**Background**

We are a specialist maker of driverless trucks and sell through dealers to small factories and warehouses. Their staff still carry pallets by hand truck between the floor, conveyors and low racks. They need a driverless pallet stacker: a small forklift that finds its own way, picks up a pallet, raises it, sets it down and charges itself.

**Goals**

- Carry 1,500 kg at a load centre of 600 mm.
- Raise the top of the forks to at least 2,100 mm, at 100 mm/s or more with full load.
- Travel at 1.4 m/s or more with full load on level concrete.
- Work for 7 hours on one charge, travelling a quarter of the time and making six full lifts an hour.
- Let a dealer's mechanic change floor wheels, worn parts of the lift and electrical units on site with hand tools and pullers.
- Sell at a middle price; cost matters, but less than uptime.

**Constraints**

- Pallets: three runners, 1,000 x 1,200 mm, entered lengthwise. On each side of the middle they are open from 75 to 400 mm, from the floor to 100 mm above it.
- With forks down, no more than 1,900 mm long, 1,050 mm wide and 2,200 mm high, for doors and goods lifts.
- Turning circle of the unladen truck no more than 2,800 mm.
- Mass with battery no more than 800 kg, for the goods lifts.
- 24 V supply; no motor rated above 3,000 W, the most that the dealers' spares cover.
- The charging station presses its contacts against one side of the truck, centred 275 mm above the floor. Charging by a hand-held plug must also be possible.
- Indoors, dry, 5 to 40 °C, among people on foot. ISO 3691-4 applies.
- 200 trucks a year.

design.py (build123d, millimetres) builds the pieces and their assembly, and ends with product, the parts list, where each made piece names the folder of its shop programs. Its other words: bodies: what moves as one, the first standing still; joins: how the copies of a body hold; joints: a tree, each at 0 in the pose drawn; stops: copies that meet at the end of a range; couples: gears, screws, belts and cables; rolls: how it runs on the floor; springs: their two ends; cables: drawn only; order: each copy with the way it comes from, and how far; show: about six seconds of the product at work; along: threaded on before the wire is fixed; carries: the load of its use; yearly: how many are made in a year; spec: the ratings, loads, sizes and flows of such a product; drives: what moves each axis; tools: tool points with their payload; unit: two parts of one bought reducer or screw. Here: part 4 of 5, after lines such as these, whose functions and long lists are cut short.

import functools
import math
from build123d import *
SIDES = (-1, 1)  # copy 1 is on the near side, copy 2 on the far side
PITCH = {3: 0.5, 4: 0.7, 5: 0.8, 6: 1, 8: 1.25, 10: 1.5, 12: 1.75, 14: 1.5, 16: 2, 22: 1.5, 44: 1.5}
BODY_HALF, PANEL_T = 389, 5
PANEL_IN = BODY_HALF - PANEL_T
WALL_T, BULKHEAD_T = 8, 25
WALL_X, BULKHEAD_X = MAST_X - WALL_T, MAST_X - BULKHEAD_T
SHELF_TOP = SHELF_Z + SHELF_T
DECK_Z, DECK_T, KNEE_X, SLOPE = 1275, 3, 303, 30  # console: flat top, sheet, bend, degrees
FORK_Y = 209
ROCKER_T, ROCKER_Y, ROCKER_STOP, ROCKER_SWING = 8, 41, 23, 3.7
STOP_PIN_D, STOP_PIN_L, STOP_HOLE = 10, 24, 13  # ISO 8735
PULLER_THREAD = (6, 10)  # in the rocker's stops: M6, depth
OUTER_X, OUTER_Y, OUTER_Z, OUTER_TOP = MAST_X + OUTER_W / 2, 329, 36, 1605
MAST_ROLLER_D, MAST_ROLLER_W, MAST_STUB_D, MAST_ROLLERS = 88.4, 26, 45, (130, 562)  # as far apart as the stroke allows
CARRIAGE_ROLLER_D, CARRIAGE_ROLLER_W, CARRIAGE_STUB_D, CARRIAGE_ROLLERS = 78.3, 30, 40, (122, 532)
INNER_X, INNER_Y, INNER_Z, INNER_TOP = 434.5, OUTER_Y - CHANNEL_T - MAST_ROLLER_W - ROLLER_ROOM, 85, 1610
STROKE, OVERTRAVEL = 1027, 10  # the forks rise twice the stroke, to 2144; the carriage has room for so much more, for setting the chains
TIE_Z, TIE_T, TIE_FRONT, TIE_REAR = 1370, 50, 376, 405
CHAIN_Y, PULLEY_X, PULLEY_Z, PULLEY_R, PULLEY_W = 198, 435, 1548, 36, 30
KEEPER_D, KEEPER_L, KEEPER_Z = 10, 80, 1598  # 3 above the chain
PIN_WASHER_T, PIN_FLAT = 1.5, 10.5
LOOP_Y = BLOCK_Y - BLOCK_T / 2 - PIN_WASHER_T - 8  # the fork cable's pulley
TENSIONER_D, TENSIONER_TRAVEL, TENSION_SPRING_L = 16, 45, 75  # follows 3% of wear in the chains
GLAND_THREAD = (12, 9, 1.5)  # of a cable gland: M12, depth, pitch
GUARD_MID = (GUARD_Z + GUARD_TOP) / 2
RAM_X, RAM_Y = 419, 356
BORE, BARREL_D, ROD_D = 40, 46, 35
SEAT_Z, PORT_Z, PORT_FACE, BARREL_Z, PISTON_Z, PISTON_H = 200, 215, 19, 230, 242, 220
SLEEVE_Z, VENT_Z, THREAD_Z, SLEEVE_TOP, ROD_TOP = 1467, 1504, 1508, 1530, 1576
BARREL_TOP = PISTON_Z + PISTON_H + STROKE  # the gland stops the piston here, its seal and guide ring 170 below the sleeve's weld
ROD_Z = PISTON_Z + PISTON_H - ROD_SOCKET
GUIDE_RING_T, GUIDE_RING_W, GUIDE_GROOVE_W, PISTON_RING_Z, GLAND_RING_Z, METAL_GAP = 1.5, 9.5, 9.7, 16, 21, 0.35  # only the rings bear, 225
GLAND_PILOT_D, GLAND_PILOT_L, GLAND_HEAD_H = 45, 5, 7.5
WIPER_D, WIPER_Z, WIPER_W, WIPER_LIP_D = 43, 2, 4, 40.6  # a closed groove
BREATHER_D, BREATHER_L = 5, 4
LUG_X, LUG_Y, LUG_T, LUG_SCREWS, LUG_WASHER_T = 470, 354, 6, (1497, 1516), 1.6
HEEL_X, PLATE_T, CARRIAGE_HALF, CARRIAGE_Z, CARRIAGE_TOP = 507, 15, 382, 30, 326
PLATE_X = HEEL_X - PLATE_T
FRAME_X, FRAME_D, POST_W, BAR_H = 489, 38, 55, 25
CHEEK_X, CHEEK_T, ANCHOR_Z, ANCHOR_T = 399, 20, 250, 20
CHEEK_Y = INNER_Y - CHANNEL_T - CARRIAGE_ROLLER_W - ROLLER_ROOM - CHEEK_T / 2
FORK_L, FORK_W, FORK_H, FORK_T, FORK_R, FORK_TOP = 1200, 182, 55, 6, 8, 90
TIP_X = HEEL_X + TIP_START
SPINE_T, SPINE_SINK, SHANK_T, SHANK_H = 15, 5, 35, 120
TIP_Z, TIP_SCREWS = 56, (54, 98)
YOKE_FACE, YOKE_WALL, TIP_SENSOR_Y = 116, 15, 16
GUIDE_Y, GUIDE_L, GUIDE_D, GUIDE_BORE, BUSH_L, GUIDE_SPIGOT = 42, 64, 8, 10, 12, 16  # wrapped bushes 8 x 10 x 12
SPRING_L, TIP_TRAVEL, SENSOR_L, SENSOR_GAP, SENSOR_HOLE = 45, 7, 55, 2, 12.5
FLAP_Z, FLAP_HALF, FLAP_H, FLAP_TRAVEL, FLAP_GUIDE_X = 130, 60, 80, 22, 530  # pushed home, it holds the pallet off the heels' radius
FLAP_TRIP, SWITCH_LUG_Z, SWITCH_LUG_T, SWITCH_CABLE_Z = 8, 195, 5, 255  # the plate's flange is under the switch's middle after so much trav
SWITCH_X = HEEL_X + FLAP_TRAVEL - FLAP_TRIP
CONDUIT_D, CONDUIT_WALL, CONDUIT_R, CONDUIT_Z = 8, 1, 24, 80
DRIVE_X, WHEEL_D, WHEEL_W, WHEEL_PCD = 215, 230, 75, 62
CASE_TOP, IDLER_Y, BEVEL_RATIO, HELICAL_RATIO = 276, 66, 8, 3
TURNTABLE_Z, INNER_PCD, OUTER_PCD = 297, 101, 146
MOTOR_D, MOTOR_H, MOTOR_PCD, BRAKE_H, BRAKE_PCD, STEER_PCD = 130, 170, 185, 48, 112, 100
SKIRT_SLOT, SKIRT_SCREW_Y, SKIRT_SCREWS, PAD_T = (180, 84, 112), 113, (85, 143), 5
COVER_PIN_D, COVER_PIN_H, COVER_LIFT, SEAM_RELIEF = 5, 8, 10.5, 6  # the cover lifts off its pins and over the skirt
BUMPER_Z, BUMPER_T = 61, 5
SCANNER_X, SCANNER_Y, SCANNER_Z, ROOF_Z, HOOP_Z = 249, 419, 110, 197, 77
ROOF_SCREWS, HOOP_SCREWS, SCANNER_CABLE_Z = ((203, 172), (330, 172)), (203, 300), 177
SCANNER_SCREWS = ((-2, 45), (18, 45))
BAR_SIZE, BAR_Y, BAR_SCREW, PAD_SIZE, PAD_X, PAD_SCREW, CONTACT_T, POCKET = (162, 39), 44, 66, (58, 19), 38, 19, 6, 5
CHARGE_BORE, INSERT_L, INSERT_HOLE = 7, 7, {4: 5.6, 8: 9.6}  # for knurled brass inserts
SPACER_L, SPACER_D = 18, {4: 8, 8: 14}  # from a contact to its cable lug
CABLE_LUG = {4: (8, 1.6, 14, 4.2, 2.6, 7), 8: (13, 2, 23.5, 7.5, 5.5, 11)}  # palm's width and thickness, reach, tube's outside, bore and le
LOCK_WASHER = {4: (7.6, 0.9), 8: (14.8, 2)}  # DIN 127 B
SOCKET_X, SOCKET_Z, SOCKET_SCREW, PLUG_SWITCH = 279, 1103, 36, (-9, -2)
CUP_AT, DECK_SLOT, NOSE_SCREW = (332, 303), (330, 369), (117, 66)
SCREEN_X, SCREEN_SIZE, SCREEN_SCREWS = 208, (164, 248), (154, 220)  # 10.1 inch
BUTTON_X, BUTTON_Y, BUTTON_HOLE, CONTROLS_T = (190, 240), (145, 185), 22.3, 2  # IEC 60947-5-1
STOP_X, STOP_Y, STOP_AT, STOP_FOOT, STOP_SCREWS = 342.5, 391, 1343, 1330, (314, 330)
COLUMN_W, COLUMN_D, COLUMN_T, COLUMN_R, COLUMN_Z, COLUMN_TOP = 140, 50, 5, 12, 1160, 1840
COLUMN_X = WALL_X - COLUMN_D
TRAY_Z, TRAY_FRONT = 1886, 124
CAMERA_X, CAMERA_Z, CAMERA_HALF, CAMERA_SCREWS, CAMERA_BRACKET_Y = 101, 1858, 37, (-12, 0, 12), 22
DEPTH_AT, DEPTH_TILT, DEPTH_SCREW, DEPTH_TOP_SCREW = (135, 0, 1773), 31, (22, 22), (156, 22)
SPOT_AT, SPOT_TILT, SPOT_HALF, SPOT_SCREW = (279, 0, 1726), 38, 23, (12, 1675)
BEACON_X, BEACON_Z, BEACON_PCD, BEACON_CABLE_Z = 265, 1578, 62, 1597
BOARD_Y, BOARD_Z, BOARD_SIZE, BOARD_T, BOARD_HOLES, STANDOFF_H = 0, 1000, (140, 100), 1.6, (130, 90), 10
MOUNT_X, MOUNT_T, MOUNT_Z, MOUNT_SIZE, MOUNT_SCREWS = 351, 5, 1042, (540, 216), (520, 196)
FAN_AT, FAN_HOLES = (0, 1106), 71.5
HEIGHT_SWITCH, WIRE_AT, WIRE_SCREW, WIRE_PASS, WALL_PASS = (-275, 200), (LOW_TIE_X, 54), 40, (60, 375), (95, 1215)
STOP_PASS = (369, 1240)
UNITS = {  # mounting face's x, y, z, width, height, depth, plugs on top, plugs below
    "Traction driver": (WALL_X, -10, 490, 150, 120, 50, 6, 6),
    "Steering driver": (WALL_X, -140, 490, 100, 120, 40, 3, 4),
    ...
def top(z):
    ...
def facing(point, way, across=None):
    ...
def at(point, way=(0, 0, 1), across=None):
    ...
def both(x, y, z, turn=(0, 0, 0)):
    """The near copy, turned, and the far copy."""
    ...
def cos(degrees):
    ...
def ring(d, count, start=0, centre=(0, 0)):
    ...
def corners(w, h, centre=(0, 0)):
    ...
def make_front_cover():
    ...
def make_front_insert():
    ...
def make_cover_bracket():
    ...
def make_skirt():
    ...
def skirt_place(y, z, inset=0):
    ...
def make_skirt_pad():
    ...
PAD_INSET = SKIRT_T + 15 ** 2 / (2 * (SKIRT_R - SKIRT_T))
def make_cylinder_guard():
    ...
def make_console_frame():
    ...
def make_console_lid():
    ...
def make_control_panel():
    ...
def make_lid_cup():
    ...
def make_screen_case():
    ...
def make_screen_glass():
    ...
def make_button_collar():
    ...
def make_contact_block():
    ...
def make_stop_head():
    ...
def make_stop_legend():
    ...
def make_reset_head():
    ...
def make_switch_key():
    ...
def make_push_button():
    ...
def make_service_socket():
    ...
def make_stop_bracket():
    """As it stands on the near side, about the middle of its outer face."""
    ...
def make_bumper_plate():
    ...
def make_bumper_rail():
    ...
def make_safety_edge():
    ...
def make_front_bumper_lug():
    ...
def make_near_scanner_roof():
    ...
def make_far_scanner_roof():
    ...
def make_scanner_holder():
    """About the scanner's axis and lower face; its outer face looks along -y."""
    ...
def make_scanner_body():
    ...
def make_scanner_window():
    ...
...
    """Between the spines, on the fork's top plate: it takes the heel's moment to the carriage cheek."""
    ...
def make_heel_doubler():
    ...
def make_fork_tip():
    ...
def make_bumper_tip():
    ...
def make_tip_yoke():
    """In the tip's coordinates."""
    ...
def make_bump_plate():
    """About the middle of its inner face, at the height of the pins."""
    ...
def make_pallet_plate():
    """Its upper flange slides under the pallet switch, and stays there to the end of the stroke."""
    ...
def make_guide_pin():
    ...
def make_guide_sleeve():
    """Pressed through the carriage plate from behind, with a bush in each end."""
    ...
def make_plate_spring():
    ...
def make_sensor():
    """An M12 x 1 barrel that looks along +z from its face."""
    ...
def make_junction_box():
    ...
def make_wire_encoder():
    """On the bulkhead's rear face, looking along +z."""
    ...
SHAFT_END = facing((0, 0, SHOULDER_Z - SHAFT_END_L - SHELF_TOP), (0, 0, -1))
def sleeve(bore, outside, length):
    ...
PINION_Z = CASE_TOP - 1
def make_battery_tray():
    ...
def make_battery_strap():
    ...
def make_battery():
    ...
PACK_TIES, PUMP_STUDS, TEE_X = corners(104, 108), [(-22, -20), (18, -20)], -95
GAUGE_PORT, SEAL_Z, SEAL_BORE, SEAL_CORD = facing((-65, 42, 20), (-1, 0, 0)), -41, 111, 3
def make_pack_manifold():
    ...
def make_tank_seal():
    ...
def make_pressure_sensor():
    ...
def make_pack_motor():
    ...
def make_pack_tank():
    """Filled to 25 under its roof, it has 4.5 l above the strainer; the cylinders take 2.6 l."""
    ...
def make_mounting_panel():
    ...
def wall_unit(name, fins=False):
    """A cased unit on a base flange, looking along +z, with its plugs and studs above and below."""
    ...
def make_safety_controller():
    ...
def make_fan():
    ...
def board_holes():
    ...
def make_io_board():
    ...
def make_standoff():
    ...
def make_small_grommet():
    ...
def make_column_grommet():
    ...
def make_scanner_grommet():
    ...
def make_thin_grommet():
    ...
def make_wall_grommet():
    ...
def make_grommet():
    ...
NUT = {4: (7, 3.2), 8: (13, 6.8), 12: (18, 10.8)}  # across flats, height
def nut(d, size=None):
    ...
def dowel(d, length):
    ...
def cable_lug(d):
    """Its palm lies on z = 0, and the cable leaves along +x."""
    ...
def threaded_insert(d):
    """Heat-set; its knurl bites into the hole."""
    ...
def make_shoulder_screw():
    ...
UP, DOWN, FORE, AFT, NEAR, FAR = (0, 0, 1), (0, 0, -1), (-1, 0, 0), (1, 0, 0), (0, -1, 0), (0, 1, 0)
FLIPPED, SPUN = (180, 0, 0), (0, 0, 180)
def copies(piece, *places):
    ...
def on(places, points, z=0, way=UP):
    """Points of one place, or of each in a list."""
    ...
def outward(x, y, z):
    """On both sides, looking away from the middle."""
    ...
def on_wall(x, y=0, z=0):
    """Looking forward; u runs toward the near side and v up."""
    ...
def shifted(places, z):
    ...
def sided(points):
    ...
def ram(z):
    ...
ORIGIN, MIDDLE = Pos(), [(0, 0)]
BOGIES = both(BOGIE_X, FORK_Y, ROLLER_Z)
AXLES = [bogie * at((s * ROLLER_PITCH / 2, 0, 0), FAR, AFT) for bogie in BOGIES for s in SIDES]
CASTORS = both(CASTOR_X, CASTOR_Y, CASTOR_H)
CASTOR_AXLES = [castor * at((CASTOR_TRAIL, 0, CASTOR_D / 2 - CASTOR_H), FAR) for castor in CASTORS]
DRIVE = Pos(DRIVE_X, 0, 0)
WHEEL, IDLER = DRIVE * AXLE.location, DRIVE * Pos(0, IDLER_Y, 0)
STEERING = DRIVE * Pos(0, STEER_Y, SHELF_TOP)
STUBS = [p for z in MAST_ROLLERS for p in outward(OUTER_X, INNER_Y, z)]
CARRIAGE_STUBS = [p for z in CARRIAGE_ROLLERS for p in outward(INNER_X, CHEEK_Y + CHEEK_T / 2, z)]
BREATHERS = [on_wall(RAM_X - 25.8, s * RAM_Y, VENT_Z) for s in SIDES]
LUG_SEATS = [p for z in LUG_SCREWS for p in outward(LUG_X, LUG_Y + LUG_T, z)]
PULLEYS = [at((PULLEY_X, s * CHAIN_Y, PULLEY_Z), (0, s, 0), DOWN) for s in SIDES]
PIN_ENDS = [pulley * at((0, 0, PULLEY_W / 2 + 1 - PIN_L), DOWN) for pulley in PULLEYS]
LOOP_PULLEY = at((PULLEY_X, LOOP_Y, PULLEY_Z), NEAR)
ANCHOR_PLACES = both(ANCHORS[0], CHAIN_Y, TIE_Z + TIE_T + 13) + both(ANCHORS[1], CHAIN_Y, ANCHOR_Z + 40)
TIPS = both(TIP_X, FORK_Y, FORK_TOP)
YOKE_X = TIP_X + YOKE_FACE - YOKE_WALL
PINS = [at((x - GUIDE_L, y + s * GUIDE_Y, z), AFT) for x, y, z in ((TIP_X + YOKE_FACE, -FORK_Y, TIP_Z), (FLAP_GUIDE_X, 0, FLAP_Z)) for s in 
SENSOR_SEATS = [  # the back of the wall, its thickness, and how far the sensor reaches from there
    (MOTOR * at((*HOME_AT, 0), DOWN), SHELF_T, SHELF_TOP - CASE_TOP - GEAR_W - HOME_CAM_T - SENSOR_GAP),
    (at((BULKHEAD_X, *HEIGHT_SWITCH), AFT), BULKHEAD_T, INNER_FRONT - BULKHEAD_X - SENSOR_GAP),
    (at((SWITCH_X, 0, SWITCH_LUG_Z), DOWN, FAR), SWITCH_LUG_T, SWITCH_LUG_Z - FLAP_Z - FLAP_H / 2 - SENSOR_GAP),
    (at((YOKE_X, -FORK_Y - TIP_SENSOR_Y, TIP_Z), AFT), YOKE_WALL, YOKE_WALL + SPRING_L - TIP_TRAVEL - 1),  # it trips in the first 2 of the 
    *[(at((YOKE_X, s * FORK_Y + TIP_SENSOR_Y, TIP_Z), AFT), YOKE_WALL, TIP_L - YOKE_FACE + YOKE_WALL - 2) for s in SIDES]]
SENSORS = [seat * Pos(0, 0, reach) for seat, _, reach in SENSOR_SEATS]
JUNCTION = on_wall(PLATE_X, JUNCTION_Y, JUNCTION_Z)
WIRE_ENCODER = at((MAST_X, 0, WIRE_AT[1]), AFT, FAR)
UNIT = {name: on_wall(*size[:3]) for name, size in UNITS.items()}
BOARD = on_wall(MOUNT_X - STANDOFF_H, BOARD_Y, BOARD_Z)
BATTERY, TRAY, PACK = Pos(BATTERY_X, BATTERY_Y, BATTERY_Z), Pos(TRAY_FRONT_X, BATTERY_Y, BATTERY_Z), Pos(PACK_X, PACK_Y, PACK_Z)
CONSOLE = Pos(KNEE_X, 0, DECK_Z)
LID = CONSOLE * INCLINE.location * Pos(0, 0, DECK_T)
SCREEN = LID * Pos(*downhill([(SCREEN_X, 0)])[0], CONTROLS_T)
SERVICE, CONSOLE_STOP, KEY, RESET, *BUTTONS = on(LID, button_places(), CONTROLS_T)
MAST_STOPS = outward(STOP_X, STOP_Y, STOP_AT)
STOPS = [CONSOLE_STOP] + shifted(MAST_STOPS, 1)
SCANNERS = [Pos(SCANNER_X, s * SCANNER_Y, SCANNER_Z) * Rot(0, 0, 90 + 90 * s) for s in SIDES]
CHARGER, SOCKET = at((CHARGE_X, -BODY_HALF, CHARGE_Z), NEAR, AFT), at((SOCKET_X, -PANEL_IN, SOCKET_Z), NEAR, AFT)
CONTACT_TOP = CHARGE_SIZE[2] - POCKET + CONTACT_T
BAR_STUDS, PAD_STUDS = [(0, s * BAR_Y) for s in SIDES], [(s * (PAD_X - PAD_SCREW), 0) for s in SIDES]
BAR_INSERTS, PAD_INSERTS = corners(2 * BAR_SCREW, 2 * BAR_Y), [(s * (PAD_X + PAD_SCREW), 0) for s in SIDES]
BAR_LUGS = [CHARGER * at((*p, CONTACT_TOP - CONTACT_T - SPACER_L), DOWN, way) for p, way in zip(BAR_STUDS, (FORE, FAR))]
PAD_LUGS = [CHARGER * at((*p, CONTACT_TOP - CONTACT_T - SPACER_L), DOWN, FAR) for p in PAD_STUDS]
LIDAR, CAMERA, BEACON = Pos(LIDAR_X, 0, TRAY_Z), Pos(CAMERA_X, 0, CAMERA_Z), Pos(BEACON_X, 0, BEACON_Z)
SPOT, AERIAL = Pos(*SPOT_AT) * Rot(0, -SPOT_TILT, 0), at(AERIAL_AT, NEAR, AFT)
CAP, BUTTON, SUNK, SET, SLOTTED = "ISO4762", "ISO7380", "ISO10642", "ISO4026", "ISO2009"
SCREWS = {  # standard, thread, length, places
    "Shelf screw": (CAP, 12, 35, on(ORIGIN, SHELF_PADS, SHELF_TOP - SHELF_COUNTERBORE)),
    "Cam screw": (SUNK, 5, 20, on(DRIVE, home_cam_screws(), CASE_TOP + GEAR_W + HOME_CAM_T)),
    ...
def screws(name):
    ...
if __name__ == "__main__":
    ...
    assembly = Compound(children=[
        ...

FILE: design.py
        *copies(sleeve(8.4, 30, PIN_WASHER_T), *PIN_ENDS),  # Pin washer
        *copies(dowel(KEEPER_D, KEEPER_L), *outward(PULLEY_X, LOOP_Y - 6, KEEPER_Z)),  # Chain keeper
        LOOP_PULLEY * make_cable_pulley(),  # Cable pulley-1
        LOOP_PULLEY * Pos(0, 0, 8) * make_shoulder_screw(),  # Shoulder screw-1
        *copies(make_chain_anchor(), *ANCHOR_PLACES),  # Chain anchor
        *copies(nut(12), *both(ANCHORS[0], CHAIN_Y, TIE_Z + TIE_T), *both(ANCHORS[1], CHAIN_Y, ANCHOR_Z + ANCHOR_T / 2)),  # Anchor lock nut
        *copies(nut(12), *shifted(both(ANCHORS[0], CHAIN_Y, TIE_Z) + both(ANCHORS[1], CHAIN_Y, ANCHOR_Z - ANCHOR_T / 2), -NUT[12][1])),  # Anchor nut
        *copies(make_cylinder_base(), *ram(SEAT_Z)),  # Cylinder base
        *copies(make_cylinder_barrel(), *ram(BARREL_Z)),  # Cylinder barrel
        *copies(make_cylinder_sleeve(), *ram(SLEEVE_Z)),  # Cylinder sleeve
        *copies(make_cylinder_lug(), *both(0, LUG_Y + LUG_T / 2, 0)),  # Cylinder lug
        *copies(make_lug_rib(), *both(RAM_X, RAM_Y, sum(LUG_SCREWS) / 2, FLIPPED)),  # Lug rib
        *copies(sleeve(8.4, 16, LUG_WASHER_T), *LUG_SEATS),  # Lug washer
        *copies(make_breather(), *BREATHERS),  # Breather
        *copies(make_gland(), *ram(BARREL_TOP)),  # Gland
        *copies(make_wiper(), *ram(SLEEVE_TOP + WIPER_Z)),  # Wiper
        *copies(guide_ring(ROD_D + 0.06, ROD_D + 2 * GUIDE_RING_T), *ram(BARREL_TOP + GLAND_RING_Z)),  # Rod guide ring
        *copies(guide_ring(BORE - 2 * GUIDE_RING_T, BORE - 0.06), *ram(PISTON_Z + PISTON_RING_Z)),  # Piston guide ring
        *copies(make_piston(), *ram(PISTON_Z)),  # Piston
        *copies(make_piston_seal(), *ram(PISTON_Z + 4)),  # Piston seal
        *copies(make_piston_rod(), *ram(ROD_Z)),  # Piston rod
        *copies(make_rod_head(), *ram(ROD_TOP)),  # Rod head
        *copies(make_burst_valve(), *[on_wall(RAM_X - PORT_FACE, s * RAM_Y, PORT_Z) for s in SIDES]),  # Burst valve
        *copies(make_cylinder_guard(), *both(0, 0, GUARD_MID, FLIPPED)),  # Cylinder guard
        Pos(PLATE_X, 0, 0) * make_carriage_plate(),  # Carriage plate-1
        Pos(FRAME_X, 0, CARRIAGE_TOP) * make_carriage_bar(),  # Carriage bar-1
        *copies(make_carriage_post(), *both(FRAME_X, CARRIAGE_HALF - POST_W / 2, 0)),  # Carriage post
        *copies(make_carriage_cheek(), *both(0, CHEEK_Y, 0)),  # Carriage cheek
        *copies(make_anchor_lug(), *both(0, 0, ANCHOR_Z, FLIPPED)),  # Anchor lug
        Pos(SWITCH_X, 0, SWITCH_LUG_Z) * make_switch_lug(),  # Switch lug-1
        Pos(HEEL_X, -FORK_Y, FORK_TOP) * make_fork(),  # Fork-1
        Pos(HEEL_X, FORK_Y, FORK_TOP) * make_far_fork(),  # Far fork-1
        *copies(make_fork_spine(), *on(both(HEEL_X, FORK_Y, FORK_TOP), sided([(0, FORK_W / 2 - FORK_T - SPINE_T / 2)]))),  # Fork spine
        *copies(make_heel_doubler(), *on(both(HEEL_X, FORK_Y, FORK_TOP), sided([(0, FORK_W / 2 - FORK_T / 2)]))),  # Heel doubler
        *copies(make_fork_conduit(), *both(HEEL_X, 0, CONDUIT_Z, FLIPPED)),  # Fork conduit
        *copies(make_fork_shank(), *both(HEEL_X, FORK_Y, FORK_TOP)),  # Fork shank
        TIPS[0] * make_bumper_tip(),  # Bumper tip-1
        TIPS[1] * make_fork_tip(),  # Fork tip-1
        *copies(make_tip_yoke(), *TIPS),  # Tip yoke
        Pos(TIP_X + YOKE_FACE + SPRING_L, -FORK_Y, TIP_Z) * make_bump_plate(),  # Bump plate-1
        Pos(FLAP_GUIDE_X + SPRING_L, 0, FLAP_Z) * make_pallet_plate(),  # Pallet plate-1
        *copies(make_guide_sleeve(), *PINS[2:]),  # Guide sleeve
        *copies(sleeve(GUIDE_D + 0.04, GUIDE_BORE, BUSH_L), *[pin * Pos(0, 0, z) for pin in PINS for z in (0, GUIDE_L - BUSH_L)]),  # Guide bush
        *copies(make_guide_pin(), *PINS),  # Guide pin
        *copies(sleeve(4.3, 12, 1), *shifted(PINS, -1)),  # Guide washer
        *copies(make_plate_spring(), *shifted(PINS, GUIDE_L)),  # Plate spring
        *copies(make_sensor(), *SENSORS[:3]),  # Proximity switch
        SENSORS[3] * make_sensor(),  # Bump switch-1
        *copies(make_sensor(), *SENSORS[4:]),  # Tip sensor
        *copies(nut(12, (17, 4)), *[seat * Pos(0, 0, z) for seat, wall, _ in SENSOR_SEATS for z in (-4, wall)]),  # Sensor nut
        JUNCTION * make_junction_box(),  # Junction box-1
        WIRE_ENCODER * make_wire_encoder(),  # Wire encoder-1
        TRAY * make_battery_tray(),  # Battery tray-1

        TRAY * make_battery_strap(),  # Battery strap-1
        BATTERY * make_battery(),  # Battery-1
        PACK * make_pack_manifold(),  # Pack manifold-1
        PACK * make_pack_motor(),  # Pump motor-1
        PACK * make_pack_tank(),  # Oil tank-1
        PACK * Pos(0, 0, SEAL_Z) * make_tank_seal(),  # Tank seal-1
        PACK * GAUGE_PORT.location * make_pressure_sensor(),  # Pressure sensor-1
        UNIT["Traction driver"] * wall_unit("Traction driver", True),  # Traction driver-1
        UNIT["Steering driver"] * wall_unit("Steering driver", True),  # Steering driver-1
        UNIT["Pump controller"] * wall_unit("Pump controller", True),  # Pump controller-1
        UNIT["Main contactor"] * wall_unit("Main contactor"),  # Main contactor-1
        UNIT["Branch fuses"] * wall_unit("Branch fuses"),  # Branch fuses-1
        UNIT["Charge contactor"] * wall_unit("Charge contactor"),  # Charge contactor-1
        UNIT["Fuse holder"] * wall_unit("Fuse holder"),  # Fuse holder-1
        UNIT["Computer"] * wall_unit("Computer", True),  # Computer-1
        UNIT["Network switch"] * wall_unit("Network switch"),  # Network switch-1
        UNIT["Safety controller"] * make_safety_controller(),  # Safety controller-1
        UNIT["Converter"] * wall_unit("Converter", True),  # Converter-1
        UNIT["Sounder"] * wall_unit("Sounder"),  # Sounder-1
        Pos(MOUNT_X, 0, 0) * make_mounting_panel(),  # Mounting panel-1
        *copies(sleeve(5.3, 10, WALL_X - MOUNT_X - MOUNT_T), *on(on_wall(WALL_X, 0, MOUNT_Z), corners(*MOUNT_SCREWS))),  # Panel spacer
        on_wall(MOUNT_X, *FAN_AT) * make_fan(),  # Fan-1
        BOARD * make_io_board(),  # IO board-1
        *copies(make_standoff(), *on(BOARD, board_holes(), -STANDOFF_H)),  # Standoff
        *copies(make_grommet(), at((WALL_X, *WALL_PASS), AFT), at((WALL_X, *WIRE_PASS), AFT)),  # Grommet
        *copies(make_wall_grommet(), *[at((WALL_X, s * STOP_PASS[0], STOP_PASS[1]), AFT) for s in SIDES]),  # Wall grommet
        *copies(make_scanner_grommet(), *outward(SCANNER_X, PANEL_IN, SCANNER_CABLE_Z)),  # Scanner grommet
        at((TRAY_FRONT - 3, 0, CAMERA_Z), AFT) * make_small_grommet(),  # Small grommet-1
        at((COLUMN_X, 0, BEACON_CABLE_Z), AFT) * make_column_grommet(),  # Column grommet-1
        at((DEPTH_AT[0] + 46 * cos(DEPTH_TILT), 0, CAMERA_Z), FORE) * make_thin_grommet(),  # Thin grommet-1
        ORIGIN * make_front_cover(),  # Front cover-1
        ORIGIN * make_front_insert(),  # Front insert-1
        *copies(make_cover_bracket(), *map(bracket_place, SIDES), *map(foot_place, SIDES)),  # Cover bracket
        ORIGIN * make_skirt(),  # Skirt-1
        *copies(make_skirt_pad(), *[skirt_place(s * SKIRT_SCREW_Y, 0, PAD_INSET) for s in SIDES]),  # Skirt pad
        *copies(make_front_bumper_lug(), *both(0, 0, BUMPER_Z - 4, FLIPPED)),  # Front bumper lug
        Pos(0, 0, BUMPER_Z) * make_bumper_plate(),  # Bumper plate-1
        Pos(0, 0, BUMPER_Z) * make_bumper_rail(),  # Bumper rail-1
        Pos(0, 0, BUMPER_Z) * make_safety_edge(),  # Safety edge-1
        Pos(0, -BODY_HALF, 0) * make_near_scanner_roof(),  # Near scanner roof-1
        Pos(0, BODY_HALF, 0) * make_far_scanner_roof(),  # Far scanner roof-1
        *copies(make_scanner_holder(), *SCANNERS),  # Scanner holder
        *copies(make_scanner_body(), *SCANNERS),  # Scanner body
        *copies(make_scanner_window(), *SCANNERS),  # Scanner window
        *copies(make_scanner_hoop(), *both(0, BODY_HALF, HOOP_Z, FLIPPED)),  # Scanner hoop
        CHARGER * make_charge_insulator(),  # Charge insulator-1
        *copies(threaded_insert(8), *on(CHARGER, BAR_INSERTS, CONTACT_TOP - CONTACT_T)),  # Bar insert
        *copies(threaded_insert(4), *on(CHARGER, PAD_INSERTS, CONTACT_TOP - CONTACT_T)),  # Pad insert
        *copies(make_charge_bar(), *on(CHARGER, BAR_STUDS, CONTACT_TOP - CONTACT_T)),  # Charge bar
        *copies(make_signal_pad(), *on(CHARGER, [(s * PAD_X, 0) for s in SIDES], CONTACT_TOP - CONTACT_T)),  # Signal pad
        *copies(sleeve(8.4, SPACER_D[8], SPACER_L), *shifted(BAR_LUGS, -SPACER_L)),  # Bar spacer
        *copies(cable_lug(8), *BAR_LUGS),  # Bar lug
        *copies(sleeve(8.1, *LOCK_WASHER[8]), *shifted(BAR_LUGS, CABLE_LUG[8][1])),  # Bar washer
        *copies(nut(8), *shifted(BAR_LUGS, CABLE_LUG[8][1] + LOCK_WASHER[8][1])),  # Bar nut
        *copies(sleeve(4.3, SPACER_D[4], SPACER_L), *shifted(PAD_LUGS, -SPACER_L)),  # Pad spacer
        *copies(cable_lug(4), *PAD_LUGS),  # Pad lug
        *copies(sleeve(4.1, *LOCK_WASHER[4]), *shifted(PAD_LUGS, CABLE_LUG[4][1])),  # Pad washer
        *copies(nut(4), *shifted(PAD_LUGS, CABLE_LUG[4][1] + LOCK_WASHER[4][1])),  # Pad nut
        SOCKET * make_charge_socket(),  # Charge socket-1
        CONSOLE * make_console_frame(),  # Console frame-1
        CONSOLE * make_console_lid(),  # Console lid-1
        LID * make_control_panel(),  # Control panel-1
        *copies(make_lid_cup(), *both(*CUP_AT, DECK_Z + DECK_T)),  # Lid cup
        SCREEN * make_screen_case(),  # Screen case-1
        SCREEN * make_screen_glass(),  # Screen glass-1
        *copies(make_button_collar(), *STOPS),  # Stop collar
        *copies(make_stop_head(), *STOPS),  # Stop head
        *copies(make_stop_legend(), *MAST_STOPS),  # Stop legend
        RESET * make_button_collar(),  # Reset collar-1
        RESET * make_reset_head(),  # Reset head-1
        KEY * make_button_collar(),  # Key switch-1
        KEY * make_switch_key(),  # Switch key-1
        *copies(make_contact_block(), *shifted([CONSOLE_STOP, *MAST_STOPS, RESET, KEY], -CONTROLS_T)),  # Contact block
        *copies(make_push_button(), *BUTTONS),  # Push button
        SERVICE * make_service_socket(),  # Service socket-1
        *copies(nut(22, (25, 3)), *shifted([*BUTTONS, SERVICE], -CONTROLS_T - 3)),  # Button nut
        *copies(make_stop_bracket(), Pos(STOP_X, -STOP_Y, STOP_AT), Pos(STOP_X, STOP_Y, STOP_AT) * Rot(*SPUN)),  # Stop bracket
        Pos(COLUMN_X + COLUMN_D / 2, 0, 0) * make_column(),  # Column-1
        Pos(WALL_X, 0, TIE_Z + TIE_T / 2) * make_column_pad(),  # Column pad-1
        ORIGIN * make_tower_hood(),  # Tower hood-1
        ORIGIN * make_hood_cheek(),  # Hood cheek-1
        ORIGIN * make_sensor_tray(),  # Sensor tray-1
        LIDAR * make_lidar_body(),  # Lidar body-1
        LIDAR * make_lidar_dome(),  # Lidar dome-1
        CAMERA * make_camera(),  # Camera-1
        *copies(make_camera_lamp(), *on(CAMERA * on_wall(-21, 0, -4), corners(48, 14))),  # Camera lamp
        CAMERA * make_camera_bracket(),  # Camera bracket-1
        DEPTH.location * make_depth_camera(),  # Depth camera-1
        DEPTH.location * make_depth_window(),  # Depth window-1
        ORIGIN * make_depth_bracket(),  # Depth bracket-1
        *copies(nut(4, (9, 3.5)), *on(ORIGIN, sided([DEPTH_TOP_SCREW]), TRAY_Z - 5, DOWN)),  # Weld nut
        SPOT * make_spot_lamp(),  # Spot lamp-1
        SPOT * make_spot_lens(),  # Spot lens-1
        Pos(*SPOT_AT) * make_spot_bracket(),  # Spot bracket-1
        BEACON * make_beacon_shelf(),  # Beacon shelf-1
        BEACON * make_beacon_base(),  # Beacon base-1
        BEACON * make_beacon_lens(),  # Beacon lens-1
        AERIAL * make_aerial(),  # Aerial-1
        *screws("Shelf screw"),  # Shelf screw
        *screws("Cam screw"),  # Cam screw
        *screws("Piston stud"),  # Piston stud
        *screws("Pivot set screw"),  # Pivot set screw
        *screws("Castor screw"),  # Castor screw
        *screws("Wheel screw"),  # Wheel screw
        *screws("Gear case screw"),  # Gear case screw
        *screws("Turntable screw"),  # Turntable screw
        *screws("Motor screw"),  # Motor screw
        *screws("Input pinion screw"),  # Input pinion screw
        *screws("Brake screw"),  # Brake screw
        *screws("Encoder screw"),  # Encoder screw
        *screws("Steering motor screw"),  # Steering motor screw
        *screws("Pinion screw"),  # Pinion screw
        *screws("Unit screw"),  # Unit screw
        *screws("Panel unit screw"),  # Panel unit screw
        *screws("Fan screw"),  # Fan screw
        *screws("Board screw"),  # Board screw
        *screws("Mounting screw"),  # Mounting screw
        *screws("Tie bolt"),  # Tie bolt
        *screws("Pack screw"),  # Pack screw
        *screws("Tray screw"),  # Tray screw
        *screws("Strap screw"),  # Strap screw
        *screws("Wire encoder screw"),  # Wire encoder screw
        *screws("Lug screw"),  # Lug screw
        *screws("Low tie screw"),  # Low tie screw
        *screws("Block screw"),  # Block screw
        *screws("Pin set screw"),  # Pin set screw
        *screws("Pin screw"),  # Pin screw
        *screws("Rod set screw"),  # Rod set screw
        *screws("Guard plate screw"),  # Guard plate screw
        *screws("Guard screw"),  # Guard screw
        *screws("Junction screw"),  # Junction screw
        *screws("Tip screw"),  # Tip screw
        *screws("Plate screw"),  # Plate screw
        *screws("Guide screw"),  # Guide screw
        *screws("Column screw"),  # Column screw
        *screws("Pad screw"),  # Pad screw
        *screws("Hood screw"),  # Hood screw
        *screws("Lidar screw"),  # Lidar screw
        *screws("Camera bracket screw"),  # Camera bracket screw
        *screws("Camera screw"),  # Camera screw
        *screws("Depth camera screw"),  # Depth camera screw
        *screws("Depth bracket screw"),  # Depth bracket screw
        *screws("Spot screw"),  # Spot screw
        *screws("Spot bracket screw"),  # Spot bracket screw
        *screws("Beacon screw"),  # Beacon screw
        *screws("Stop bracket screw"),  # Stop bracket screw
        *screws("Cover screw"),  # Cover screw
        *screws("Skirt screw"),  # Skirt screw
        *screws("Bumper screw"),  # Bumper screw
        *screws("Scanner screw"),  # Scanner screw
        *screws("Roof screw"),  # Roof screw
        *screws("Hoop screw"),  # Hoop screw
        *screws("Insulator screw"),  # Insulator screw
        *screws("Bar screw"),  # Bar screw
        *screws("Bar terminal"),  # Bar terminal
        *screws("Signal pad screw"),  # Signal pad screw
        *screws("Pad terminal"),  # Pad terminal
        *screws("Socket screw"),  # Socket screw
        *screws("Screen screw"),  # Screen screw
        *screws("Control panel screw"),  # Control panel screw
        *screws("Nose screw"),  # Nose screw
        *screws("Cup screw"),  # Cup screw
    ])


# ---------------------------------------------------------------- the product

BLUE, GREY, DARK, LIGHT, RED = "#3f3e6c paint", "#585858 paint", "#3e3e3e paint", "#767676 paint", "#cc1414 paint"
YELLOW, BLACK, ZINC, STEEL, ALLOY = "#e8b93a plastic", "black plastic", "zinc steel", "steel", "aluminium"
S235, S355, C45, FREE = "mild steel S235", "structural steel S355", "steel C45", "free-cutting steel 11SMnPb30"
GEARBOX = "helical bevel gearbox 24:1, 450 N m peak, in oil"
TURNTABLE = "crossed roller bearing 80 x 165 x 22, bolted, sealed"
TRACTION_MOTOR = "AC traction motor 24 V 1.5 kW, 3200 rpm"
BRAKE_UNIT = "spring-applied brake 16 N m, 24 V 30 W"
GEARMOTOR = "brushless planetary gear motor 24 V 400 W, 40:1, with absolute safety encoder of two outputs"
POWER_PACK = "power pack manifold with gear pump 9 l/min, check valve, relief valve 160 bar and proportional lowering valve 24 V with manual release"
CASTOR, DRIVE_WHEEL = "sprung swivel castor 100 x 40", "polyurethane drive wheel 230 x 75"
MAST_ROLLER, CARRIAGE_ROLLER = (f"combined mast roller {d} x {w} on a weld-in stub of {stub}, sealed, with adjustable side roller"
                                for d, w, stub in ((MAST_ROLLER_D, MAST_ROLLER_W, MAST_STUB_D), (CARRIAGE_ROLLER_D, CARRIAGE_ROLLER_W, CARRIAGE_STUB_D)))
SCANNER, LIDAR_UNIT, CAMERA_UNIT = "safety laser scanner 270 degrees, 24 V 4 W", "3D lidar 360 degrees, powered over Ethernet (IEEE 802.3af), 7 W", "pallet camera with lamps, powered over Ethernet (IEEE 802.3af), 6 W"
STOP_BUTTON, RESET_BUTTON, KEY_SWITCH = "emergency stop head 40 mm, 22 mm", "reset button head 22 mm", "key switch head 22 mm"


def made(material, finish, *names, **more):
    return {name: {"folder": name.lower().replace(" ", "_"), "material": material, "finish": finish, **more} for name in names}


def bought(what, material, finish, grams=None, *threads, **more):
    return {"bought": what, "material": material, "finish": finish, **({"grams": grams} if grams else {}), **({"threads": sum(threads, [])} if threads else {}), **more}


def thread(d, length, plane=Plane.XY, points=MIDDLE, male=False, pitch=None):
    """From the plane inward."""
    end = lambda p, z: [round(v, 3) for v in plane.from_local_coords((*p, z))]
    return [{"male": male, "d": d, "pitch": pitch or PITCH[d], "from": end(p, 0), "to": end(p, -length)} for p in points]


def n(name, *numbers):
    """Copies by number; a single number counts from 1, and a screw needs none."""
    numbers = numbers or [len(SCREWS[name][3]) if name in SCREWS else 1]
    return [f"{name}-{k}" for k in (numbers if len(numbers) > 1 else range(1, numbers[0] + 1))]


def ones(*names):
    return [f"{name}-1" for name in names]


def of(k, *names):
    return [f"{name}-{k}" for name in names]


def join(kind, a, *others):
    return [[a, b, kind] for b in others]


def each(count, make):
    return [entry for k in range(1, count + 1) for entry in make(k)]


def put(way, travel, *names):
    return {"put": list(names), "from": list(way), "travel": travel}


def first(*names):
    return {"put": list(names)}


def group(name, *steps):
    return {"group": name, "steps": list(steps)}


def axis(place):
    return [round(v, 5) for v in Plane(place).z_dir]


def fit(name, places, travel, numbers=None):
    """Each copy comes in along its own axis; those that share one, in one step."""
    ways = {}
    for k, place in enumerate(places, 1):
        if not numbers or k in numbers:
            ways.setdefault(tuple(axis(place)), []).append(f"{name}-{k}")
    return [put(way, travel, *names) for way, names in ways.items()]


def tighten(name, *numbers, travel=None):
    return fit(name, SCREWS[name][3], travel or SCREWS[name][2] + 8, numbers)


def out(k):
    return NEAR if k % 2 else FAR


def inward(k):
    return FAR if k % 2 else NEAR


def hinge(name, on, place, **more):
    return {"name": name, "type": "hinge", "on": on, "moves": name, "at": [round(v, 3) for v in place.position], "axis": axis(place), **more}


def slide(name, on, point, way, travel):
    return {"name": name, "type": "slide", "on": on, "moves": name, "at": list(point), "axis": list(way), "range": [0, travel]}


WALL_UNITS = [name for name in UNITS if UNITS[name][0] == WALL_X]
PANEL_UNITS = [name for name in UNITS if UNITS[name][0] == MOUNT_X]
UPRIGHTS, PANELS, ROOFS, TIP_NAMES = ones("Near inner upright", "Far inner upright"), ones("Near side panel", "Far side panel"), ones("Near scanner roof", "Far scanner roof"), ones("Bumper tip", "Fork tip")
GEARING = ones("Gear case", "Output shaft", "Bevel shaft", "Wheel bearing cone", "Wheel bearing cup", "End bearing cone", "End bearing cup") + n("Shaft seal", 2) + n("Bevel bearing inner", 2) + n("Bevel bearing outer", 2)
OUTERS, FORKS = ones("Near outer upright", "Far outer upright"), ones("Fork", "Far fork")
FACE_UP = facing((0, 0, 0), DOWN, AFT)
BRASS = {"material": "brass", "finish": "brass"}

PIECES = {
    **made(S355, RED, "Bulkhead", "Drive shelf", "Shelf pad", "Rib", "Leg", "Leg head", "Leg block", "Foot plate", "Foot block", "Castor bracket", "Rocker plate"),
    **made(S235, RED, "Nose post", "Tray gusset"),
    **made(S235, BLUE, "Near side panel", "Far side panel", "Cover lug", "Side bumper lug", "Skirt", "Skirt pad", "Front bumper lug"),
    **made(S355, GREY, "Back wall", "Near outer upright", "Far outer upright", "Front wing", "Rear wing", "Clamp block", "Cylinder seat", "Cross tie", "Near inner upright", "Far inner upright", "Crossmember", "Front rib", "Rear rib",
           "Mast stop", "Low tie", "Pulley block", "Carriage plate", "Carriage bar", "Carriage post", "Carriage cheek", "Anchor lug", "Fork", "Far fork", "Fork spine", "Fork shank", "Heel doubler", "Bumper tip", "Fork tip",
           "Cylinder base", "Cylinder barrel", "Cylinder lug", "Lug rib", "Stop bracket"),
    **made(S355, GREY, "Cylinder sleeve", threads=thread(44, SLEEVE_TOP - GLAND_PILOT_L - 1 - THREAD_Z, top(SLEEVE_TOP - GLAND_PILOT_L - 1 - SLEEVE_Z))),
    **made(S235, GREY, "Top rail", "Stop lug", "Switch lug", "Guard plate", "Cylinder guard", "Tip yoke", "Bump plate", "Pallet plate", "Battery tray", "Battery strap", "Column", "Column pad", "Tower hood", "Hood cheek", "Sensor tray", "Camera bracket",
           "Depth bracket", "Spot bracket", "Beacon shelf", "Near scanner roof", "Far scanner roof", "Scanner holder", "Scanner hoop", "Fork conduit"),
    **made(S235, LIGHT, "Console frame", "Console lid", "Control panel", "Bumper plate", "Bumper rail"),
    **made(S235, ZINC, "Cover bracket", "Home cam"),
    **made(S235, ZINC, "Tension tube", threads=[t for end in (top(TENSION_SPRING_L + TIE_T), FACE_UP) for t in thread(*GLAND_THREAD[:2], end, pitch=GLAND_THREAD[2])]),
    **made(FREE, ZINC, "Lid cup"),
    **made(FREE, "blackened steel", "Guide sleeve"),
    **made("stainless steel 303", "stainless steel", "Guide pin"),
    **made(C45, "blackened steel", "Roller pin", "Rocker pivot", "Pulley pin", "Chain pulley", "Ring gear", "Steering pinion"),
    **made(C45, "blackened steel", "Rod head", threads=thread(16, 20, top(-4), male=True)),
    **made(C45, "chrome", "Piston rod", threads=thread(16, 28, top(ROD_L)) + thread(16, 28, FACE_UP)),
    **made(C45, STEEL, "Piston"),
    **made(C45, GREY, "Gland", threads=thread(44, SLEEVE_TOP - GLAND_PILOT_L - 4 - THREAD_Z, top(SLEEVE_TOP - GLAND_PILOT_L - 4 - BARREL_TOP), male=True)),
    **made("acetal (POM)", BLACK, "Cable pulley"),
    **made("PA6 V0", "#4a4a4a plastic", "Charge insulator"),
    **made("brass C260", "#c87f22 metal", "Charge bar", "Signal pad"),
    **made("aluminium 5052-H32", ALLOY, "Mounting panel"),
    **made("ABS", BLUE, "Front cover"),
    **made("ABS", DARK, "Front insert"),
    **made("spring steel", STEEL, "Plate spring", "Tension spring"),
    **made("FR4", "green plastic", "IO board"),
    **{name: {"bought": f"{standard} M{d}x{length}", **(BRASS if name.endswith("terminal") else {})} for name, (standard, d, length, _) in SCREWS.items() if standard != SLOTTED},
    "Bar screw": bought("slotted countersunk screw M8 x 12, brass, DIN 963", "brass", "brass", None, thread(8, 7, top(-5), male=True)),
    "Anchor nut": {"bought": "ISO4032 M12"}, "Anchor lock nut": {"bought": "ISO4032 M12"}, "Bar nut": {"bought": "ISO4032 M8", **BRASS}, "Pad nut": {"bought": "ISO4032 M4", **BRASS},
    "Bar spacer": bought("brass round spacer M8 x 18, plain, outside 14", "brass", "brass"), "Pad spacer": bought("brass round spacer M4 x 18, plain, outside 8", "brass", "brass"),
    "Bar lug": bought("bare ring terminal 16 mm2, M8", "copper", "tin"), "Pad lug": bought("bare ring terminal 2.5 mm2, M4", "copper", "tin"),
    "Bar washer": bought("spring lock washer M8, DIN 127 B, 8.1 x 14.8 x 2", STEEL, ZINC), "Pad washer": bought("spring lock washer M4, DIN 127 B, 4.1 x 7.6 x 0.9", STEEL, ZINC),
    "Tension washer": {"bought": "ISO7089 M12"}, "Lug washer": {"bought": "ISO7089 M8"}, "Chain keeper": {"bought": f"ISO2338 {KEEPER_D}x{KEEPER_L}"}, "Cover pin": {"bought": f"ISO2338 {COVER_PIN_D}x20"},
    "Tank seal": {"bought": f"ORING {SEAL_BORE}x{SEAL_CORD}"},
    "Pin washer": bought("large or penny washer M8, 30 x 1.5, zinc steel", STEEL, ZINC), "Guide washer": bought("large or penny washer ISO7093 M4, 12 x 1, zinc steel", STEEL, ZINC),
    "Guide bush": bought("wrapped composite bush 8 x 10 x 12", STEEL, "bronze"),
    "Weld nut": bought("hexagon weld nut M4, 9 across, 3.5 thick, DIN 929", STEEL, GREY, None, thread(4, 3.5, top(3.5))),
    **{name: bought(f"knurled brass heat-set insert M{d} x {INSERT_L}", "brass", "brass", None, thread(d, INSERT_L)) for name, d in (("Bar insert", 8), ("Pad insert", 4))},
    "Cable gland": bought("cable gland M12 x 1.5, for 3 to 6.5 mm", "PA6", GREY, 4, thread(12, 8, male=True, pitch=1.5)),
    "Rocker stop": bought("hardened pull dowel 10 m6 x 24, tapped M6, steel, ISO 8735", "hardened steel", STEEL, None, thread(*PULLER_THREAD, top(STOP_PIN_L))),
    "Roller bearing inner": {"bought": "BEARING 6204"}, "Roller bearing outer": {"bought": "BEARING 6204"},
    "Rocker bush": bought("wrapped composite bush 20 x 23 x 8", STEEL, "bronze"),
    "Pulley bush": bought("wrapped composite bush 25 x 28 x 30", STEEL, "bronze"),
    "Roller shim": bought("shim ring 20 x 28 x 2, steel, DIN 988", STEEL, STEEL),
    "Spring pin": bought("slotted spring pin ISO 8752 4 x 36, heavy duty", "spring steel", "blackened steel"),
    "Load roller": bought("polyurethane load roller 80 x 70 on a steel core, for 6204", STEEL, YELLOW, 1050),
    "Castor plate": bought(CASTOR, STEEL, ZINC, 650), "Castor fork": bought(CASTOR, STEEL, "#d8d8d8 paint", 1100), "Castor wheel": bought(CASTOR, "polyurethane", YELLOW, 900),
    "Gear case": bought(GEARBOX, "cast iron", GREY, 11000, thread(8, 14, top(CASE_TOP), ring(INNER_PCD, 8, 22.5))),
    "Output shaft": bought(GEARBOX, STEEL, STEEL, 2500, thread(10, 15, top(13), ring(WHEEL_PCD, 5, 90))),
    **{name: bought(GEARBOX, STEEL, STEEL) for name in ("Bevel shaft", "Input pinion", "Wheel bearing cone", "Wheel bearing cup", "End bearing cone", "End bearing cup", "Bevel bearing inner", "Bevel bearing outer")},
    "Shaft seal": bought(GEARBOX, "rubber NBR", "black rubber"),
    "Wheel centre": bought(DRIVE_WHEEL, "cast iron", GREY), "Drive tyre": bought(DRIVE_WHEEL, "polyurethane", YELLOW, 1300),
    "Turntable inner": bought(TURNTABLE, STEEL, STEEL), "Turntable outer": bought(TURNTABLE, STEEL, STEEL, None, thread(8, 22, top(23), ring(OUTER_PCD, 8, 22.5))),
    "Traction stator": bought(TRACTION_MOTOR, STEEL, ALLOY, 9500, thread(6, 14, top(MOTOR_H), ring(BRAKE_PCD, 3, 90))), "Traction rotor": bought(TRACTION_MOTOR, STEEL, STEEL, 4300, thread(6, 14, SHAFT_END)),
    "Brake body": bought(BRAKE_UNIT, STEEL, ZINC, 3000, thread(4, 10, top(BRAKE_H), ring(72, 2))), "Brake disc": bought(BRAKE_UNIT, ALLOY, "blackened steel", 250),
    "Motor encoder": bought("hollow shaft safety encoder 1024 pulses, two outputs, 24 V", ALLOY, BLACK, 250),
    "Steering motor": bought(GEARMOTOR, STEEL, "black paint", 4600), "Steering shaft": bought(GEARMOTOR, STEEL, STEEL, 250, thread(5, 14, facing((0, 0, PINION_Z + 0.5 - SHELF_TOP), DOWN))),
    "Key": bought("square-ended key 6 x 6 x 18, DIN 6885 B", STEEL, STEEL),
    "Pinion washer": bought("large or penny washer M5, 25 x 1.2, zinc steel", STEEL, ZINC),
    "Roller stub": bought(MAST_ROLLER, STEEL, STEEL), "Mast roller": bought(MAST_ROLLER, STEEL, STEEL),
    "Carriage stub": bought(CARRIAGE_ROLLER, STEEL, STEEL), "Carriage roller": bought(CARRIAGE_ROLLER, STEEL, STEEL),
    "Shoulder screw": bought("socket shoulder bolt, 10 x 16 on M8", STEEL, "blackened steel", None, thread(8, 13, top(-16), male=True)),
    "Chain anchor": bought("leaf chain anchor M12 for LH0844, forged", STEEL, "blackened steel", None, thread(12, 84, male=True)),
    "Wiper": bought("snap-in rod wiper 35 x 43 x 4/7, polyurethane", "TPU", "#2a50b0 rubber"),
    "Rod guide ring": bought("split guide ring 35 x 38 x 9.5, polyester fabric composite", "phenolic laminate", "#4a8a8a plastic", flexible=True),
    "Piston guide ring": bought("split guide ring 40 x 37 x 9.5, polyester fabric composite", "phenolic laminate", "#4a8a8a plastic", flexible=True),
    "Breather": bought("flush breather plug M5 x 4, with a sintered bronze filter of 40 um", "brass", "nickel", None, thread(BREATHER_D, BREATHER_L, male=True)),
    "Piston seal": bought("piston seal 40 x 30 x 7, polyurethane", "TPU", "#2a50b0 rubber"),
    "Burst valve": bought("hose burst valve M14 x 1.5 with sealing ring and hose end", STEEL, ZINC, None, thread(14, 11, male=True)),
    "Proximity switch": bought("inductive proximity switch M12 x 1, 4 mm, 24 V", "brass", "nickel", 30, thread(12, SENSOR_L, male=True, pitch=1)),
    "Bump switch": bought("inductive safety switch M12 x 1, 6 mm, 24 V, two tested outputs that are on while it is clear", "brass", "nickel", 30, thread(12, SENSOR_L, male=True, pitch=1)),
    "Tip sensor": bought("photoelectric safety sensor M12 x 1, 300 mm, 24 V, two tested outputs that are on while it is clear", "brass", "nickel", 30, thread(12, SENSOR_L, male=True, pitch=1)),
    "Sensor nut": bought("thin panel nut M12x1, hexagon 17, 4 thick, brass", "brass", "nickel", None, thread(12, 4, top(4), pitch=1)),
    "Junction box": bought("sensor junction box, 3 ports, IP67", "PA6", BLACK, 180),
    "Wire encoder": bought("draw-wire encoder 1250 mm, CANopen, 24 V", ALLOY, BLACK, 450),
    "Battery": bought("lithium iron phosphate battery 24 V 150 Ah, with protection, thermistors and disconnect", STEEL, "#30343a paint", 50000),
    "Pack manifold": bought(POWER_PACK, ALLOY, ALLOY, 4800, thread(14, 13, GAUGE_PORT)),
    "Pressure sensor": bought("pressure transmitter 250 bar, M14 x 1.5 with sealing ring, 24 V", "stainless steel", "stainless steel", 70, thread(14, 11, male=True)),
    "Pump motor": bought("DC pump motor 24 V 3 kW", STEEL, "black paint", 10500), "Oil tank": bought("steel oil tank 6 l with flange, breather filler and drain plug", STEEL, "black paint", None, thread(6, 13, top(-35), PACK_TIES)),
    "Traction driver": bought("AC motor driver 24 V 200 A, CANopen, with key input, precharge, safe torque off and brake output", ALLOY, BLACK, 1300),
    "Steering driver": bought("servo driver 24 V 40 A, CANopen, with key input, precharge and safe torque off", ALLOY, BLACK, 500),
    "Pump controller": bought("DC pump controller 24 V 250 A, CANopen, with key input, precharge, safe enable input, valve output and pressure input", ALLOY, BLACK, 600),
    "Main contactor": bought("contactor 400 A, coil 24 V, with mirror contact", "PA6", BLACK, 650),
    "Branch fuses": bought("fuse block with fuses 160 A, 100 A and 40 A", "PA6", BLACK, 280),
    "Charge contactor": bought("contactor 125 A, coil 24 V", "PA6", BLACK, 350),
    "Fuse holder": bought("fuse block with fuses 250 A, 125 A and 10 A", "PA6", BLACK, 260),
    "Computer": bought("fanless navigation computer 24 V 30 W, with Wi-Fi, Ethernet, CAN and RS-485", ALLOY, ALLOY, 1400),
    "Network switch": bought("PoE Ethernet switch, 4 ports (IEEE 802.3af), 24 V 4 W and 30 W for what it feeds", STEEL, "#30343a paint", 380),
    "Safety controller": bought("safety controller, two channels, with a relay output of two force-guided contacts in series (6 A), 24 V 6 W", "PC", "#e8c81e plastic", 520),
    "Converter": bought("isolated converter 24 V to 24 V 150 W", ALLOY, ALLOY, 450),
    "Sounder": bought("voice sounder 24 V 3 W", "ABS", BLACK, 120),
    "Fan": bought("fan 80 x 25, 24 V 2 W", "PBT", BLACK, 90),
    "Panel spacer": bought("aluminium round spacer M5 x 8, plain, outside 10", ALLOY, ALLOY),
    "Standoff": bought("brass board pillar M3 x 10, with stud", "brass", "brass", None, thread(3, 6, male=True), thread(3, 7, top(STANDOFF_H))),
    **{name: bought(f"rubber grommet for a 12 mm hole, 12 x 7, {panel} mm panel", "rubber", "black rubber") for name, panel in (("Small grommet", 6), ("Column grommet", COLUMN_T), ("Scanner grommet", PANEL_T), ("Thin grommet", 2), ("Wall grommet", WALL_T))},
    "Grommet": bought("rubber grommet for a 30 mm hole, 30 x 24, 8 mm panel", "rubber", "black rubber"),
    "Safety edge": bought("safety edge 22 x 27, self-adhesive, with 8.2 kohm end resistor", "rubber EPDM", "#5c5c5c rubber", 900),
    "Scanner body": bought(SCANNER, ALLOY, "#3c96d2 plastic", 130, *[thread(3, 8, facing((s * 25, 0, 0), (s, 0, 0), (0, s, 0)), [(s * y, z) for y, z in SCANNER_SCREWS]) for s in SIDES]),
    "Scanner window": bought(SCANNER, "PC", BLACK, 30),
    "Charge socket": bought("battery charging socket 120 A, panel mounted, with a plug switch of two contacts that a plug opens", "PC", "#8a8a8a plastic", 180, thread(4, 6, top(0), [(0, s * SOCKET_SCREW) for s in SIDES])),
    "Screen case": bought("touchscreen 10.1 inch, 24 V 8 W", ALLOY, "#4a4a4a plastic", 900, thread(3, 7, FACE_UP, corners(*SCREEN_SCREWS))),
    "Screen glass": bought("touchscreen 10.1 inch, 24 V 8 W", "glass", "#15171c plastic", 80),
    **{name: bought(what, "zinc", "chrome", 30, thread(22, 11, male=True, pitch=1)) for name, what in (("Stop collar", STOP_BUTTON), ("Reset collar", RESET_BUTTON), ("Key switch", KEY_SWITCH))},
    "Stop head": bought(STOP_BUTTON, "PA6", "#e01010 plastic"), "Reset head": bought(RESET_BUTTON, "PA6", "#e6e25a plastic"), "Switch key": bought(KEY_SWITCH, "PA6", BLACK),
    "Stop legend": bought("emergency stop backing ring 50 mm", "PC", "#d9c84a plastic"),
    "Contact block": bought("contact block, two poles, 24 V 10 A, with lock ring", "PA6", "#9a9a9a plastic", 35, thread(22, 11, pitch=1)),

    "Push button": bought("panel push button 22 mm, 24 V", "stainless steel", "stainless steel", 35, thread(22, 14, male=True, pitch=1)),
    "Service socket": bought("USB panel socket 22 mm, with cap", "zinc", "chrome", 30, thread(22, 14, male=True, pitch=1)),
    "Button nut": bought("thin panel nut M22x1, hexagon 25, 3 thick, brass", "brass", "nickel", None, thread(22, 3, top(3), pitch=1)),
    "Lidar body": bought(LIDAR_UNIT, ALLOY, "#e4e4e4 paint", 420), "Lidar dome": bought(LIDAR_UNIT, "PC", "#1414d2 plastic", 25),
    "Camera": bought(CAMERA_UNIT, ALLOY, GREY, 240, *[thread(4, 8, facing((0, s * CAMERA_HALF, 0), (0, s, 0), UP), [(z, 0) for z in CAMERA_SCREWS]) for s in SIDES]),
    "Camera lamp": bought(CAMERA_UNIT, "PC", "#f0e614 plastic"),
    "Depth camera": bought("depth camera 0.2 to 5 m, USB 5 V 3 W", ALLOY, "#5050a0 paint", 110, thread(3, 7, top(0), sided([DEPTH_SCREW]))),
    "Depth window": bought("depth camera 0.2 to 5 m, USB 5 V 3 W", "glass", "#30306a plastic"),
    "Spot lamp": bought("LED floor spot lamp 24 V 6 W", ALLOY, DARK, 220, *[thread(5, 9, facing((0, s * SPOT_HALF, 0), (0, s, 0))) for s in SIDES]),
    "Spot lens": bought("LED floor spot lamp 24 V 6 W", "PC", "#6e2222 plastic"),
    "Beacon base": bought("LED beacon 48 mm, 24 V 2 W", "PC", "#d8d8d8 plastic", 90), "Beacon lens": bought("LED beacon 48 mm, 24 V 2 W", "PC", "#19c819 plastic"),
    "Aerial": bought("Wi-Fi aerial 2.4 and 5.8 GHz, M8 stud", "ABS", DARK, 40, thread(8, 7, male=True, pitch=1)),
}

BODIES = {
    "frame": [],
    "steer": ones("Gear case", "Wheel bearing cup", "End bearing cup", "Ring gear", "Home cam", "Turntable inner") + n("Shaft seal", 2) + n("Bevel bearing outer", 2) + n("Gear case screw") + n("Cam screw"),
    "traction": ones("Output shaft", "Wheel bearing cone", "End bearing cone", "Wheel centre", "Drive tyre") + n("Wheel screw"),
    "bevel shaft": ones("Bevel shaft") + n("Bevel bearing inner", 2),
    "traction rotor": ones("Traction rotor", "Input pinion", "Input pinion screw", "Brake disc") + of(2, "Key"),
    "steering pinion": ones("Steering shaft", "Key", "Steering pinion", "Pinion washer", "Pinion screw"),
    "lift": UPRIGHTS + ones("Crossmember", "Front rib", "Rear rib", "Low tie", "Guard plate", "Shoulder screw", "Pin screw") + n("Roller stub", 4)
    + each(2, lambda k: of(k, "Mast stop", "Pulley block", "Pulley pin", "Pin washer", "Chain keeper", "Piston", "Piston seal", "Piston guide ring", "Piston stud", "Piston rod", "Rod head", "Pin set screw", "Rod set screw"))
    + n("Low tie screw") + n("Block screw") + n("Guard plate screw"),
    "carriage": ones("Carriage plate", "Carriage bar", "Switch lug", "Junction box", "Bump switch") + FORKS + TIP_NAMES
    + each(2, lambda k: of(k, "Carriage post", "Carriage cheek", "Anchor lug", "Fork shank", "Fork conduit", "Guide sleeve", "Tip yoke", "Tip sensor", "Junction screw"))
    + n("Fork spine", 4) + n("Heel doubler", 4) + n("Guide bush", 8) + n("Carriage stub", 4) + n("Tip screw") + n("Plate spring", 4) + of(3, "Proximity switch", "Cable gland") + n("Sensor nut", *range(5, 13))
    + of(3, "Chain anchor", "Anchor nut", "Anchor lock nut") + of(4, "Chain anchor", "Anchor nut", "Anchor lock nut"),
    "bump plate": ones("Bump plate") + each(2, lambda k: of(k, "Guide pin", "Guide washer", "Guide screw", "Plate screw")),
    "pallet plate": ones("Pallet plate") + each(2, lambda k: of(k + 2, "Guide pin", "Guide washer", "Guide screw", "Plate screw")),
    "cable tensioner": ones("Tension tube") + n("Tension washer", 2) + n("Cable gland", 2),
    "cable pulley": ones("Cable pulley"),
    **{f"chain pulley {k}": of(k, "Chain pulley", "Pulley bush") for k in (1, 2)},
    **{f"mast roller {k}": of(k, "Mast roller") for k in range(1, 5)},
    **{f"carriage roller {k}": of(k, "Carriage roller") for k in range(1, 5)},
    **{f"rocker {k}": [c for j in (2 * k - 1, 2 * k) for c in of(j, "Rocker plate", "Rocker bush", "Roller pin")]
       + [c for j in range(4 * k - 3, 4 * k + 1) for c in of(j, "Roller bearing inner", "Roller shim", "Spring pin")] for k in (1, 2)},
    **{f"load roller {k}": of(k, "Load roller") + n("Roller bearing outer", 2 * k - 1, 2 * k) for k in range(1, 5)},
    **{f"castor {k}": of(k, "Castor fork") for k in (1, 2)},
    **{f"castor wheel {k}": of(k, "Castor wheel") for k in (1, 2)},
}

JOINS = [
    *join("weld", "Bulkhead-1", "Back wall-1", "Shelf pad-3", *PANELS, *n("Rib", 2), *n("Castor bracket", 2), *n("Leg", 2), *n("Leg block", 2), *n("Foot block", 2), *OUTERS),
    *join("weld", "Back wall-1", "Shelf pad-3", *PANELS, *n("Top rail", 2), *n("Tray gusset", 2), *OUTERS),
    *each(2, lambda k: join("weld", f"Rib-{k}", *of(k, "Shelf pad", "Nose post", "Castor bracket"))
          + join("weld", PANELS[k - 1], *of(k, "Top rail", "Cover lug", "Side bumper lug"))
          + join("weld", f"Leg-{k}", *of(k, "Leg head", "Leg block")) + join("weld", f"Rear wing-{k}", f"Cylinder seat-{k}")
          + join("weld", OUTERS[k - 1], "Cross tie-1", *of(k, "Leg block", "Front wing", "Rear wing", "Clamp block", "Cylinder seat", "Foot plate", "Foot block", "Stop lug"))
          + join("weld", f"Cylinder barrel-{k}", *of(k, "Cylinder base", "Cylinder sleeve")) + join("weld", f"Cylinder sleeve-{k}", *of(k, "Cylinder lug", "Lug rib")) + join("weld", f"Cylinder lug-{k}", f"Lug rib-{k}")
          + join("snap", f"Gland-{k}", *of(k, "Wiper", "Rod guide ring")) + join("snap", f"Piston-{k}", *of(k, "Piston seal", "Piston guide ring")) + join("press", f"Chain pulley-{k}", f"Pulley bush-{k}")
          + join("weld", "Crossmember-1", UPRIGHTS[k - 1], f"Mast stop-{k}") + join("press", f"Pulley block-{k}", f"Chain keeper-{k}") + join("press", "Drive shelf-1", f"Cover pin-{k}")
          + join("press", "Carriage plate-1", f"Guide sleeve-{k}") + join("press", f"Guide sleeve-{k}", *n("Guide bush", 2 * k + 3, 2 * k + 4)) + join("weld", f"Fork spine-{k + 1}", f"Fork conduit-{k}")
          + join("weld", "Carriage plate-1", FORKS[k - 1], *of(k, "Carriage post", "Carriage cheek", "Anchor lug")) + join("weld", "Carriage bar-1", *of(k, "Carriage post", "Carriage cheek"))
          + join("weld", f"Fork shank-{k}", "Carriage plate-1", FORKS[k - 1], *n("Fork spine", 2 * k - 1, 2 * k))
          + join("weld", f"Carriage cheek-{k}", f"Anchor lug-{k}") + join("weld", FORKS[k - 1], TIP_NAMES[k - 1])
          + join("weld", UPRIGHTS[k - 1], *n("Roller stub", k, k + 2)) + join("weld", f"Carriage cheek-{k}", *n("Carriage stub", k, k + 2))
          + join("weld", "Skirt-1", *of(k, "Skirt pad", "Front bumper lug")) + join("weld", ROOFS[k - 1], f"Scanner holder-{k}")),
    *each(4, lambda k: join("weld", f"Fork spine-{k}", "Carriage plate-1", "Carriage bar-1", FORKS[(k - 1) // 2], f"Heel doubler-{k}") + join("press", "Tip yoke-1", f"Guide bush-{k}")
          + join("press", f"Leg head-{(k + 1) // 2}", *of(k, "Rocker pivot", "Rocker stop")) + join("press", f"Rocker plate-{k}", f"Rocker bush-{k}")
          + join("press", f"Load roller-{k}", *n("Roller bearing outer", 2 * k - 1, 2 * k)) + join("press", f"Roller pin-{k}", *n("Spring pin", 2 * k - 1, 2 * k))
          + join("glue", "Front cover-1", f"Cover bracket-{k}")),
    *join("weld", "Crossmember-1", "Front rib-1"), *join("weld", "Rear rib-1", "Crossmember-1", *UPRIGHTS),
    *join("weld", "Depth bracket-1", *n("Weld nut", 2)), *join("press", "Charge insulator-1", *n("Bar insert", 4), *n("Pad insert", 2)),
    *join("weld", "Carriage plate-1", "Carriage bar-1", "Switch lug-1"), *join("weld", "Bumper plate-1", "Bumper rail-1"), *join("glue", "Bumper rail-1", "Safety edge-1"),
    *join("weld", "Column-1", *ones("Column pad", "Tower hood", "Hood cheek", "Beacon shelf")), *join("weld", "Tower hood-1", "Hood cheek-1"), *join("glue", "Front cover-1", "Front insert-1"),
]

JOINTS = [
    hinge("steer", "frame", DRIVE * Pos(0, 0, TURNTABLE_Z + 11), range=[-90, 90]),
    hinge("traction", "steer", WHEEL),
    hinge("bevel shaft", "steer", IDLER * Pos(0, 0, 216)),
    hinge("traction rotor", "steer", DRIVE * Pos(0, 0, CASE_TOP)),  # the rotor runs in the stator on the frame, on the steering axis
    hinge("steering pinion", "frame", STEERING),
    slide("lift", "frame", (OUTER_X, 0, MAST_ROLLERS[0]), UP, STROKE),
    slide("carriage", "lift", (INNER_X, 0, CARRIAGE_ROLLERS[0]), UP, STROKE + OVERTRAVEL),
    slide("bump plate", "carriage", (YOKE_X, -FORK_Y, TIP_Z), FORE, TIP_TRAVEL),
    slide("pallet plate", "carriage", (PLATE_X, 0, FLAP_Z), FORE, FLAP_TRAVEL),
    slide("cable tensioner", "frame", (ANCHORS[0], LOOP_Y, TIE_Z), UP, TENSIONER_TRAVEL),
    hinge("cable pulley", "lift", LOOP_PULLEY),
    *[hinge(f"chain pulley {k}", "lift", at(place.position, NEAR)) for k, place in enumerate(PULLEYS, 1)],
    *[hinge(f"mast roller {k}", "lift", place * Pos(0, 0, MAST_ROLLER_W / 2)) for k, place in enumerate(STUBS, 1)],
    *[hinge(f"carriage roller {k}", "carriage", place * Pos(0, 0, CARRIAGE_ROLLER_W / 2)) for k, place in enumerate(CARRIAGE_STUBS, 1)],
    *[hinge(f"rocker {k}", "frame", at(place.position, FAR), range=[-ROCKER_SWING, ROCKER_SWING], holds_by="load") for k, place in enumerate(BOGIES, 1)],
    *[hinge(f"load roller {k}", f"rocker {(k + 1) // 2}", place) for k, place in enumerate(AXLES, 1)],
    *[hinge(f"castor {k}", "frame", place * Pos(0, 0, -13)) for k, place in enumerate(CASTORS, 1)],
    *[hinge(f"castor wheel {k}", f"castor {k}", place) for k, place in enumerate(CASTOR_AXLES, 1)],
]
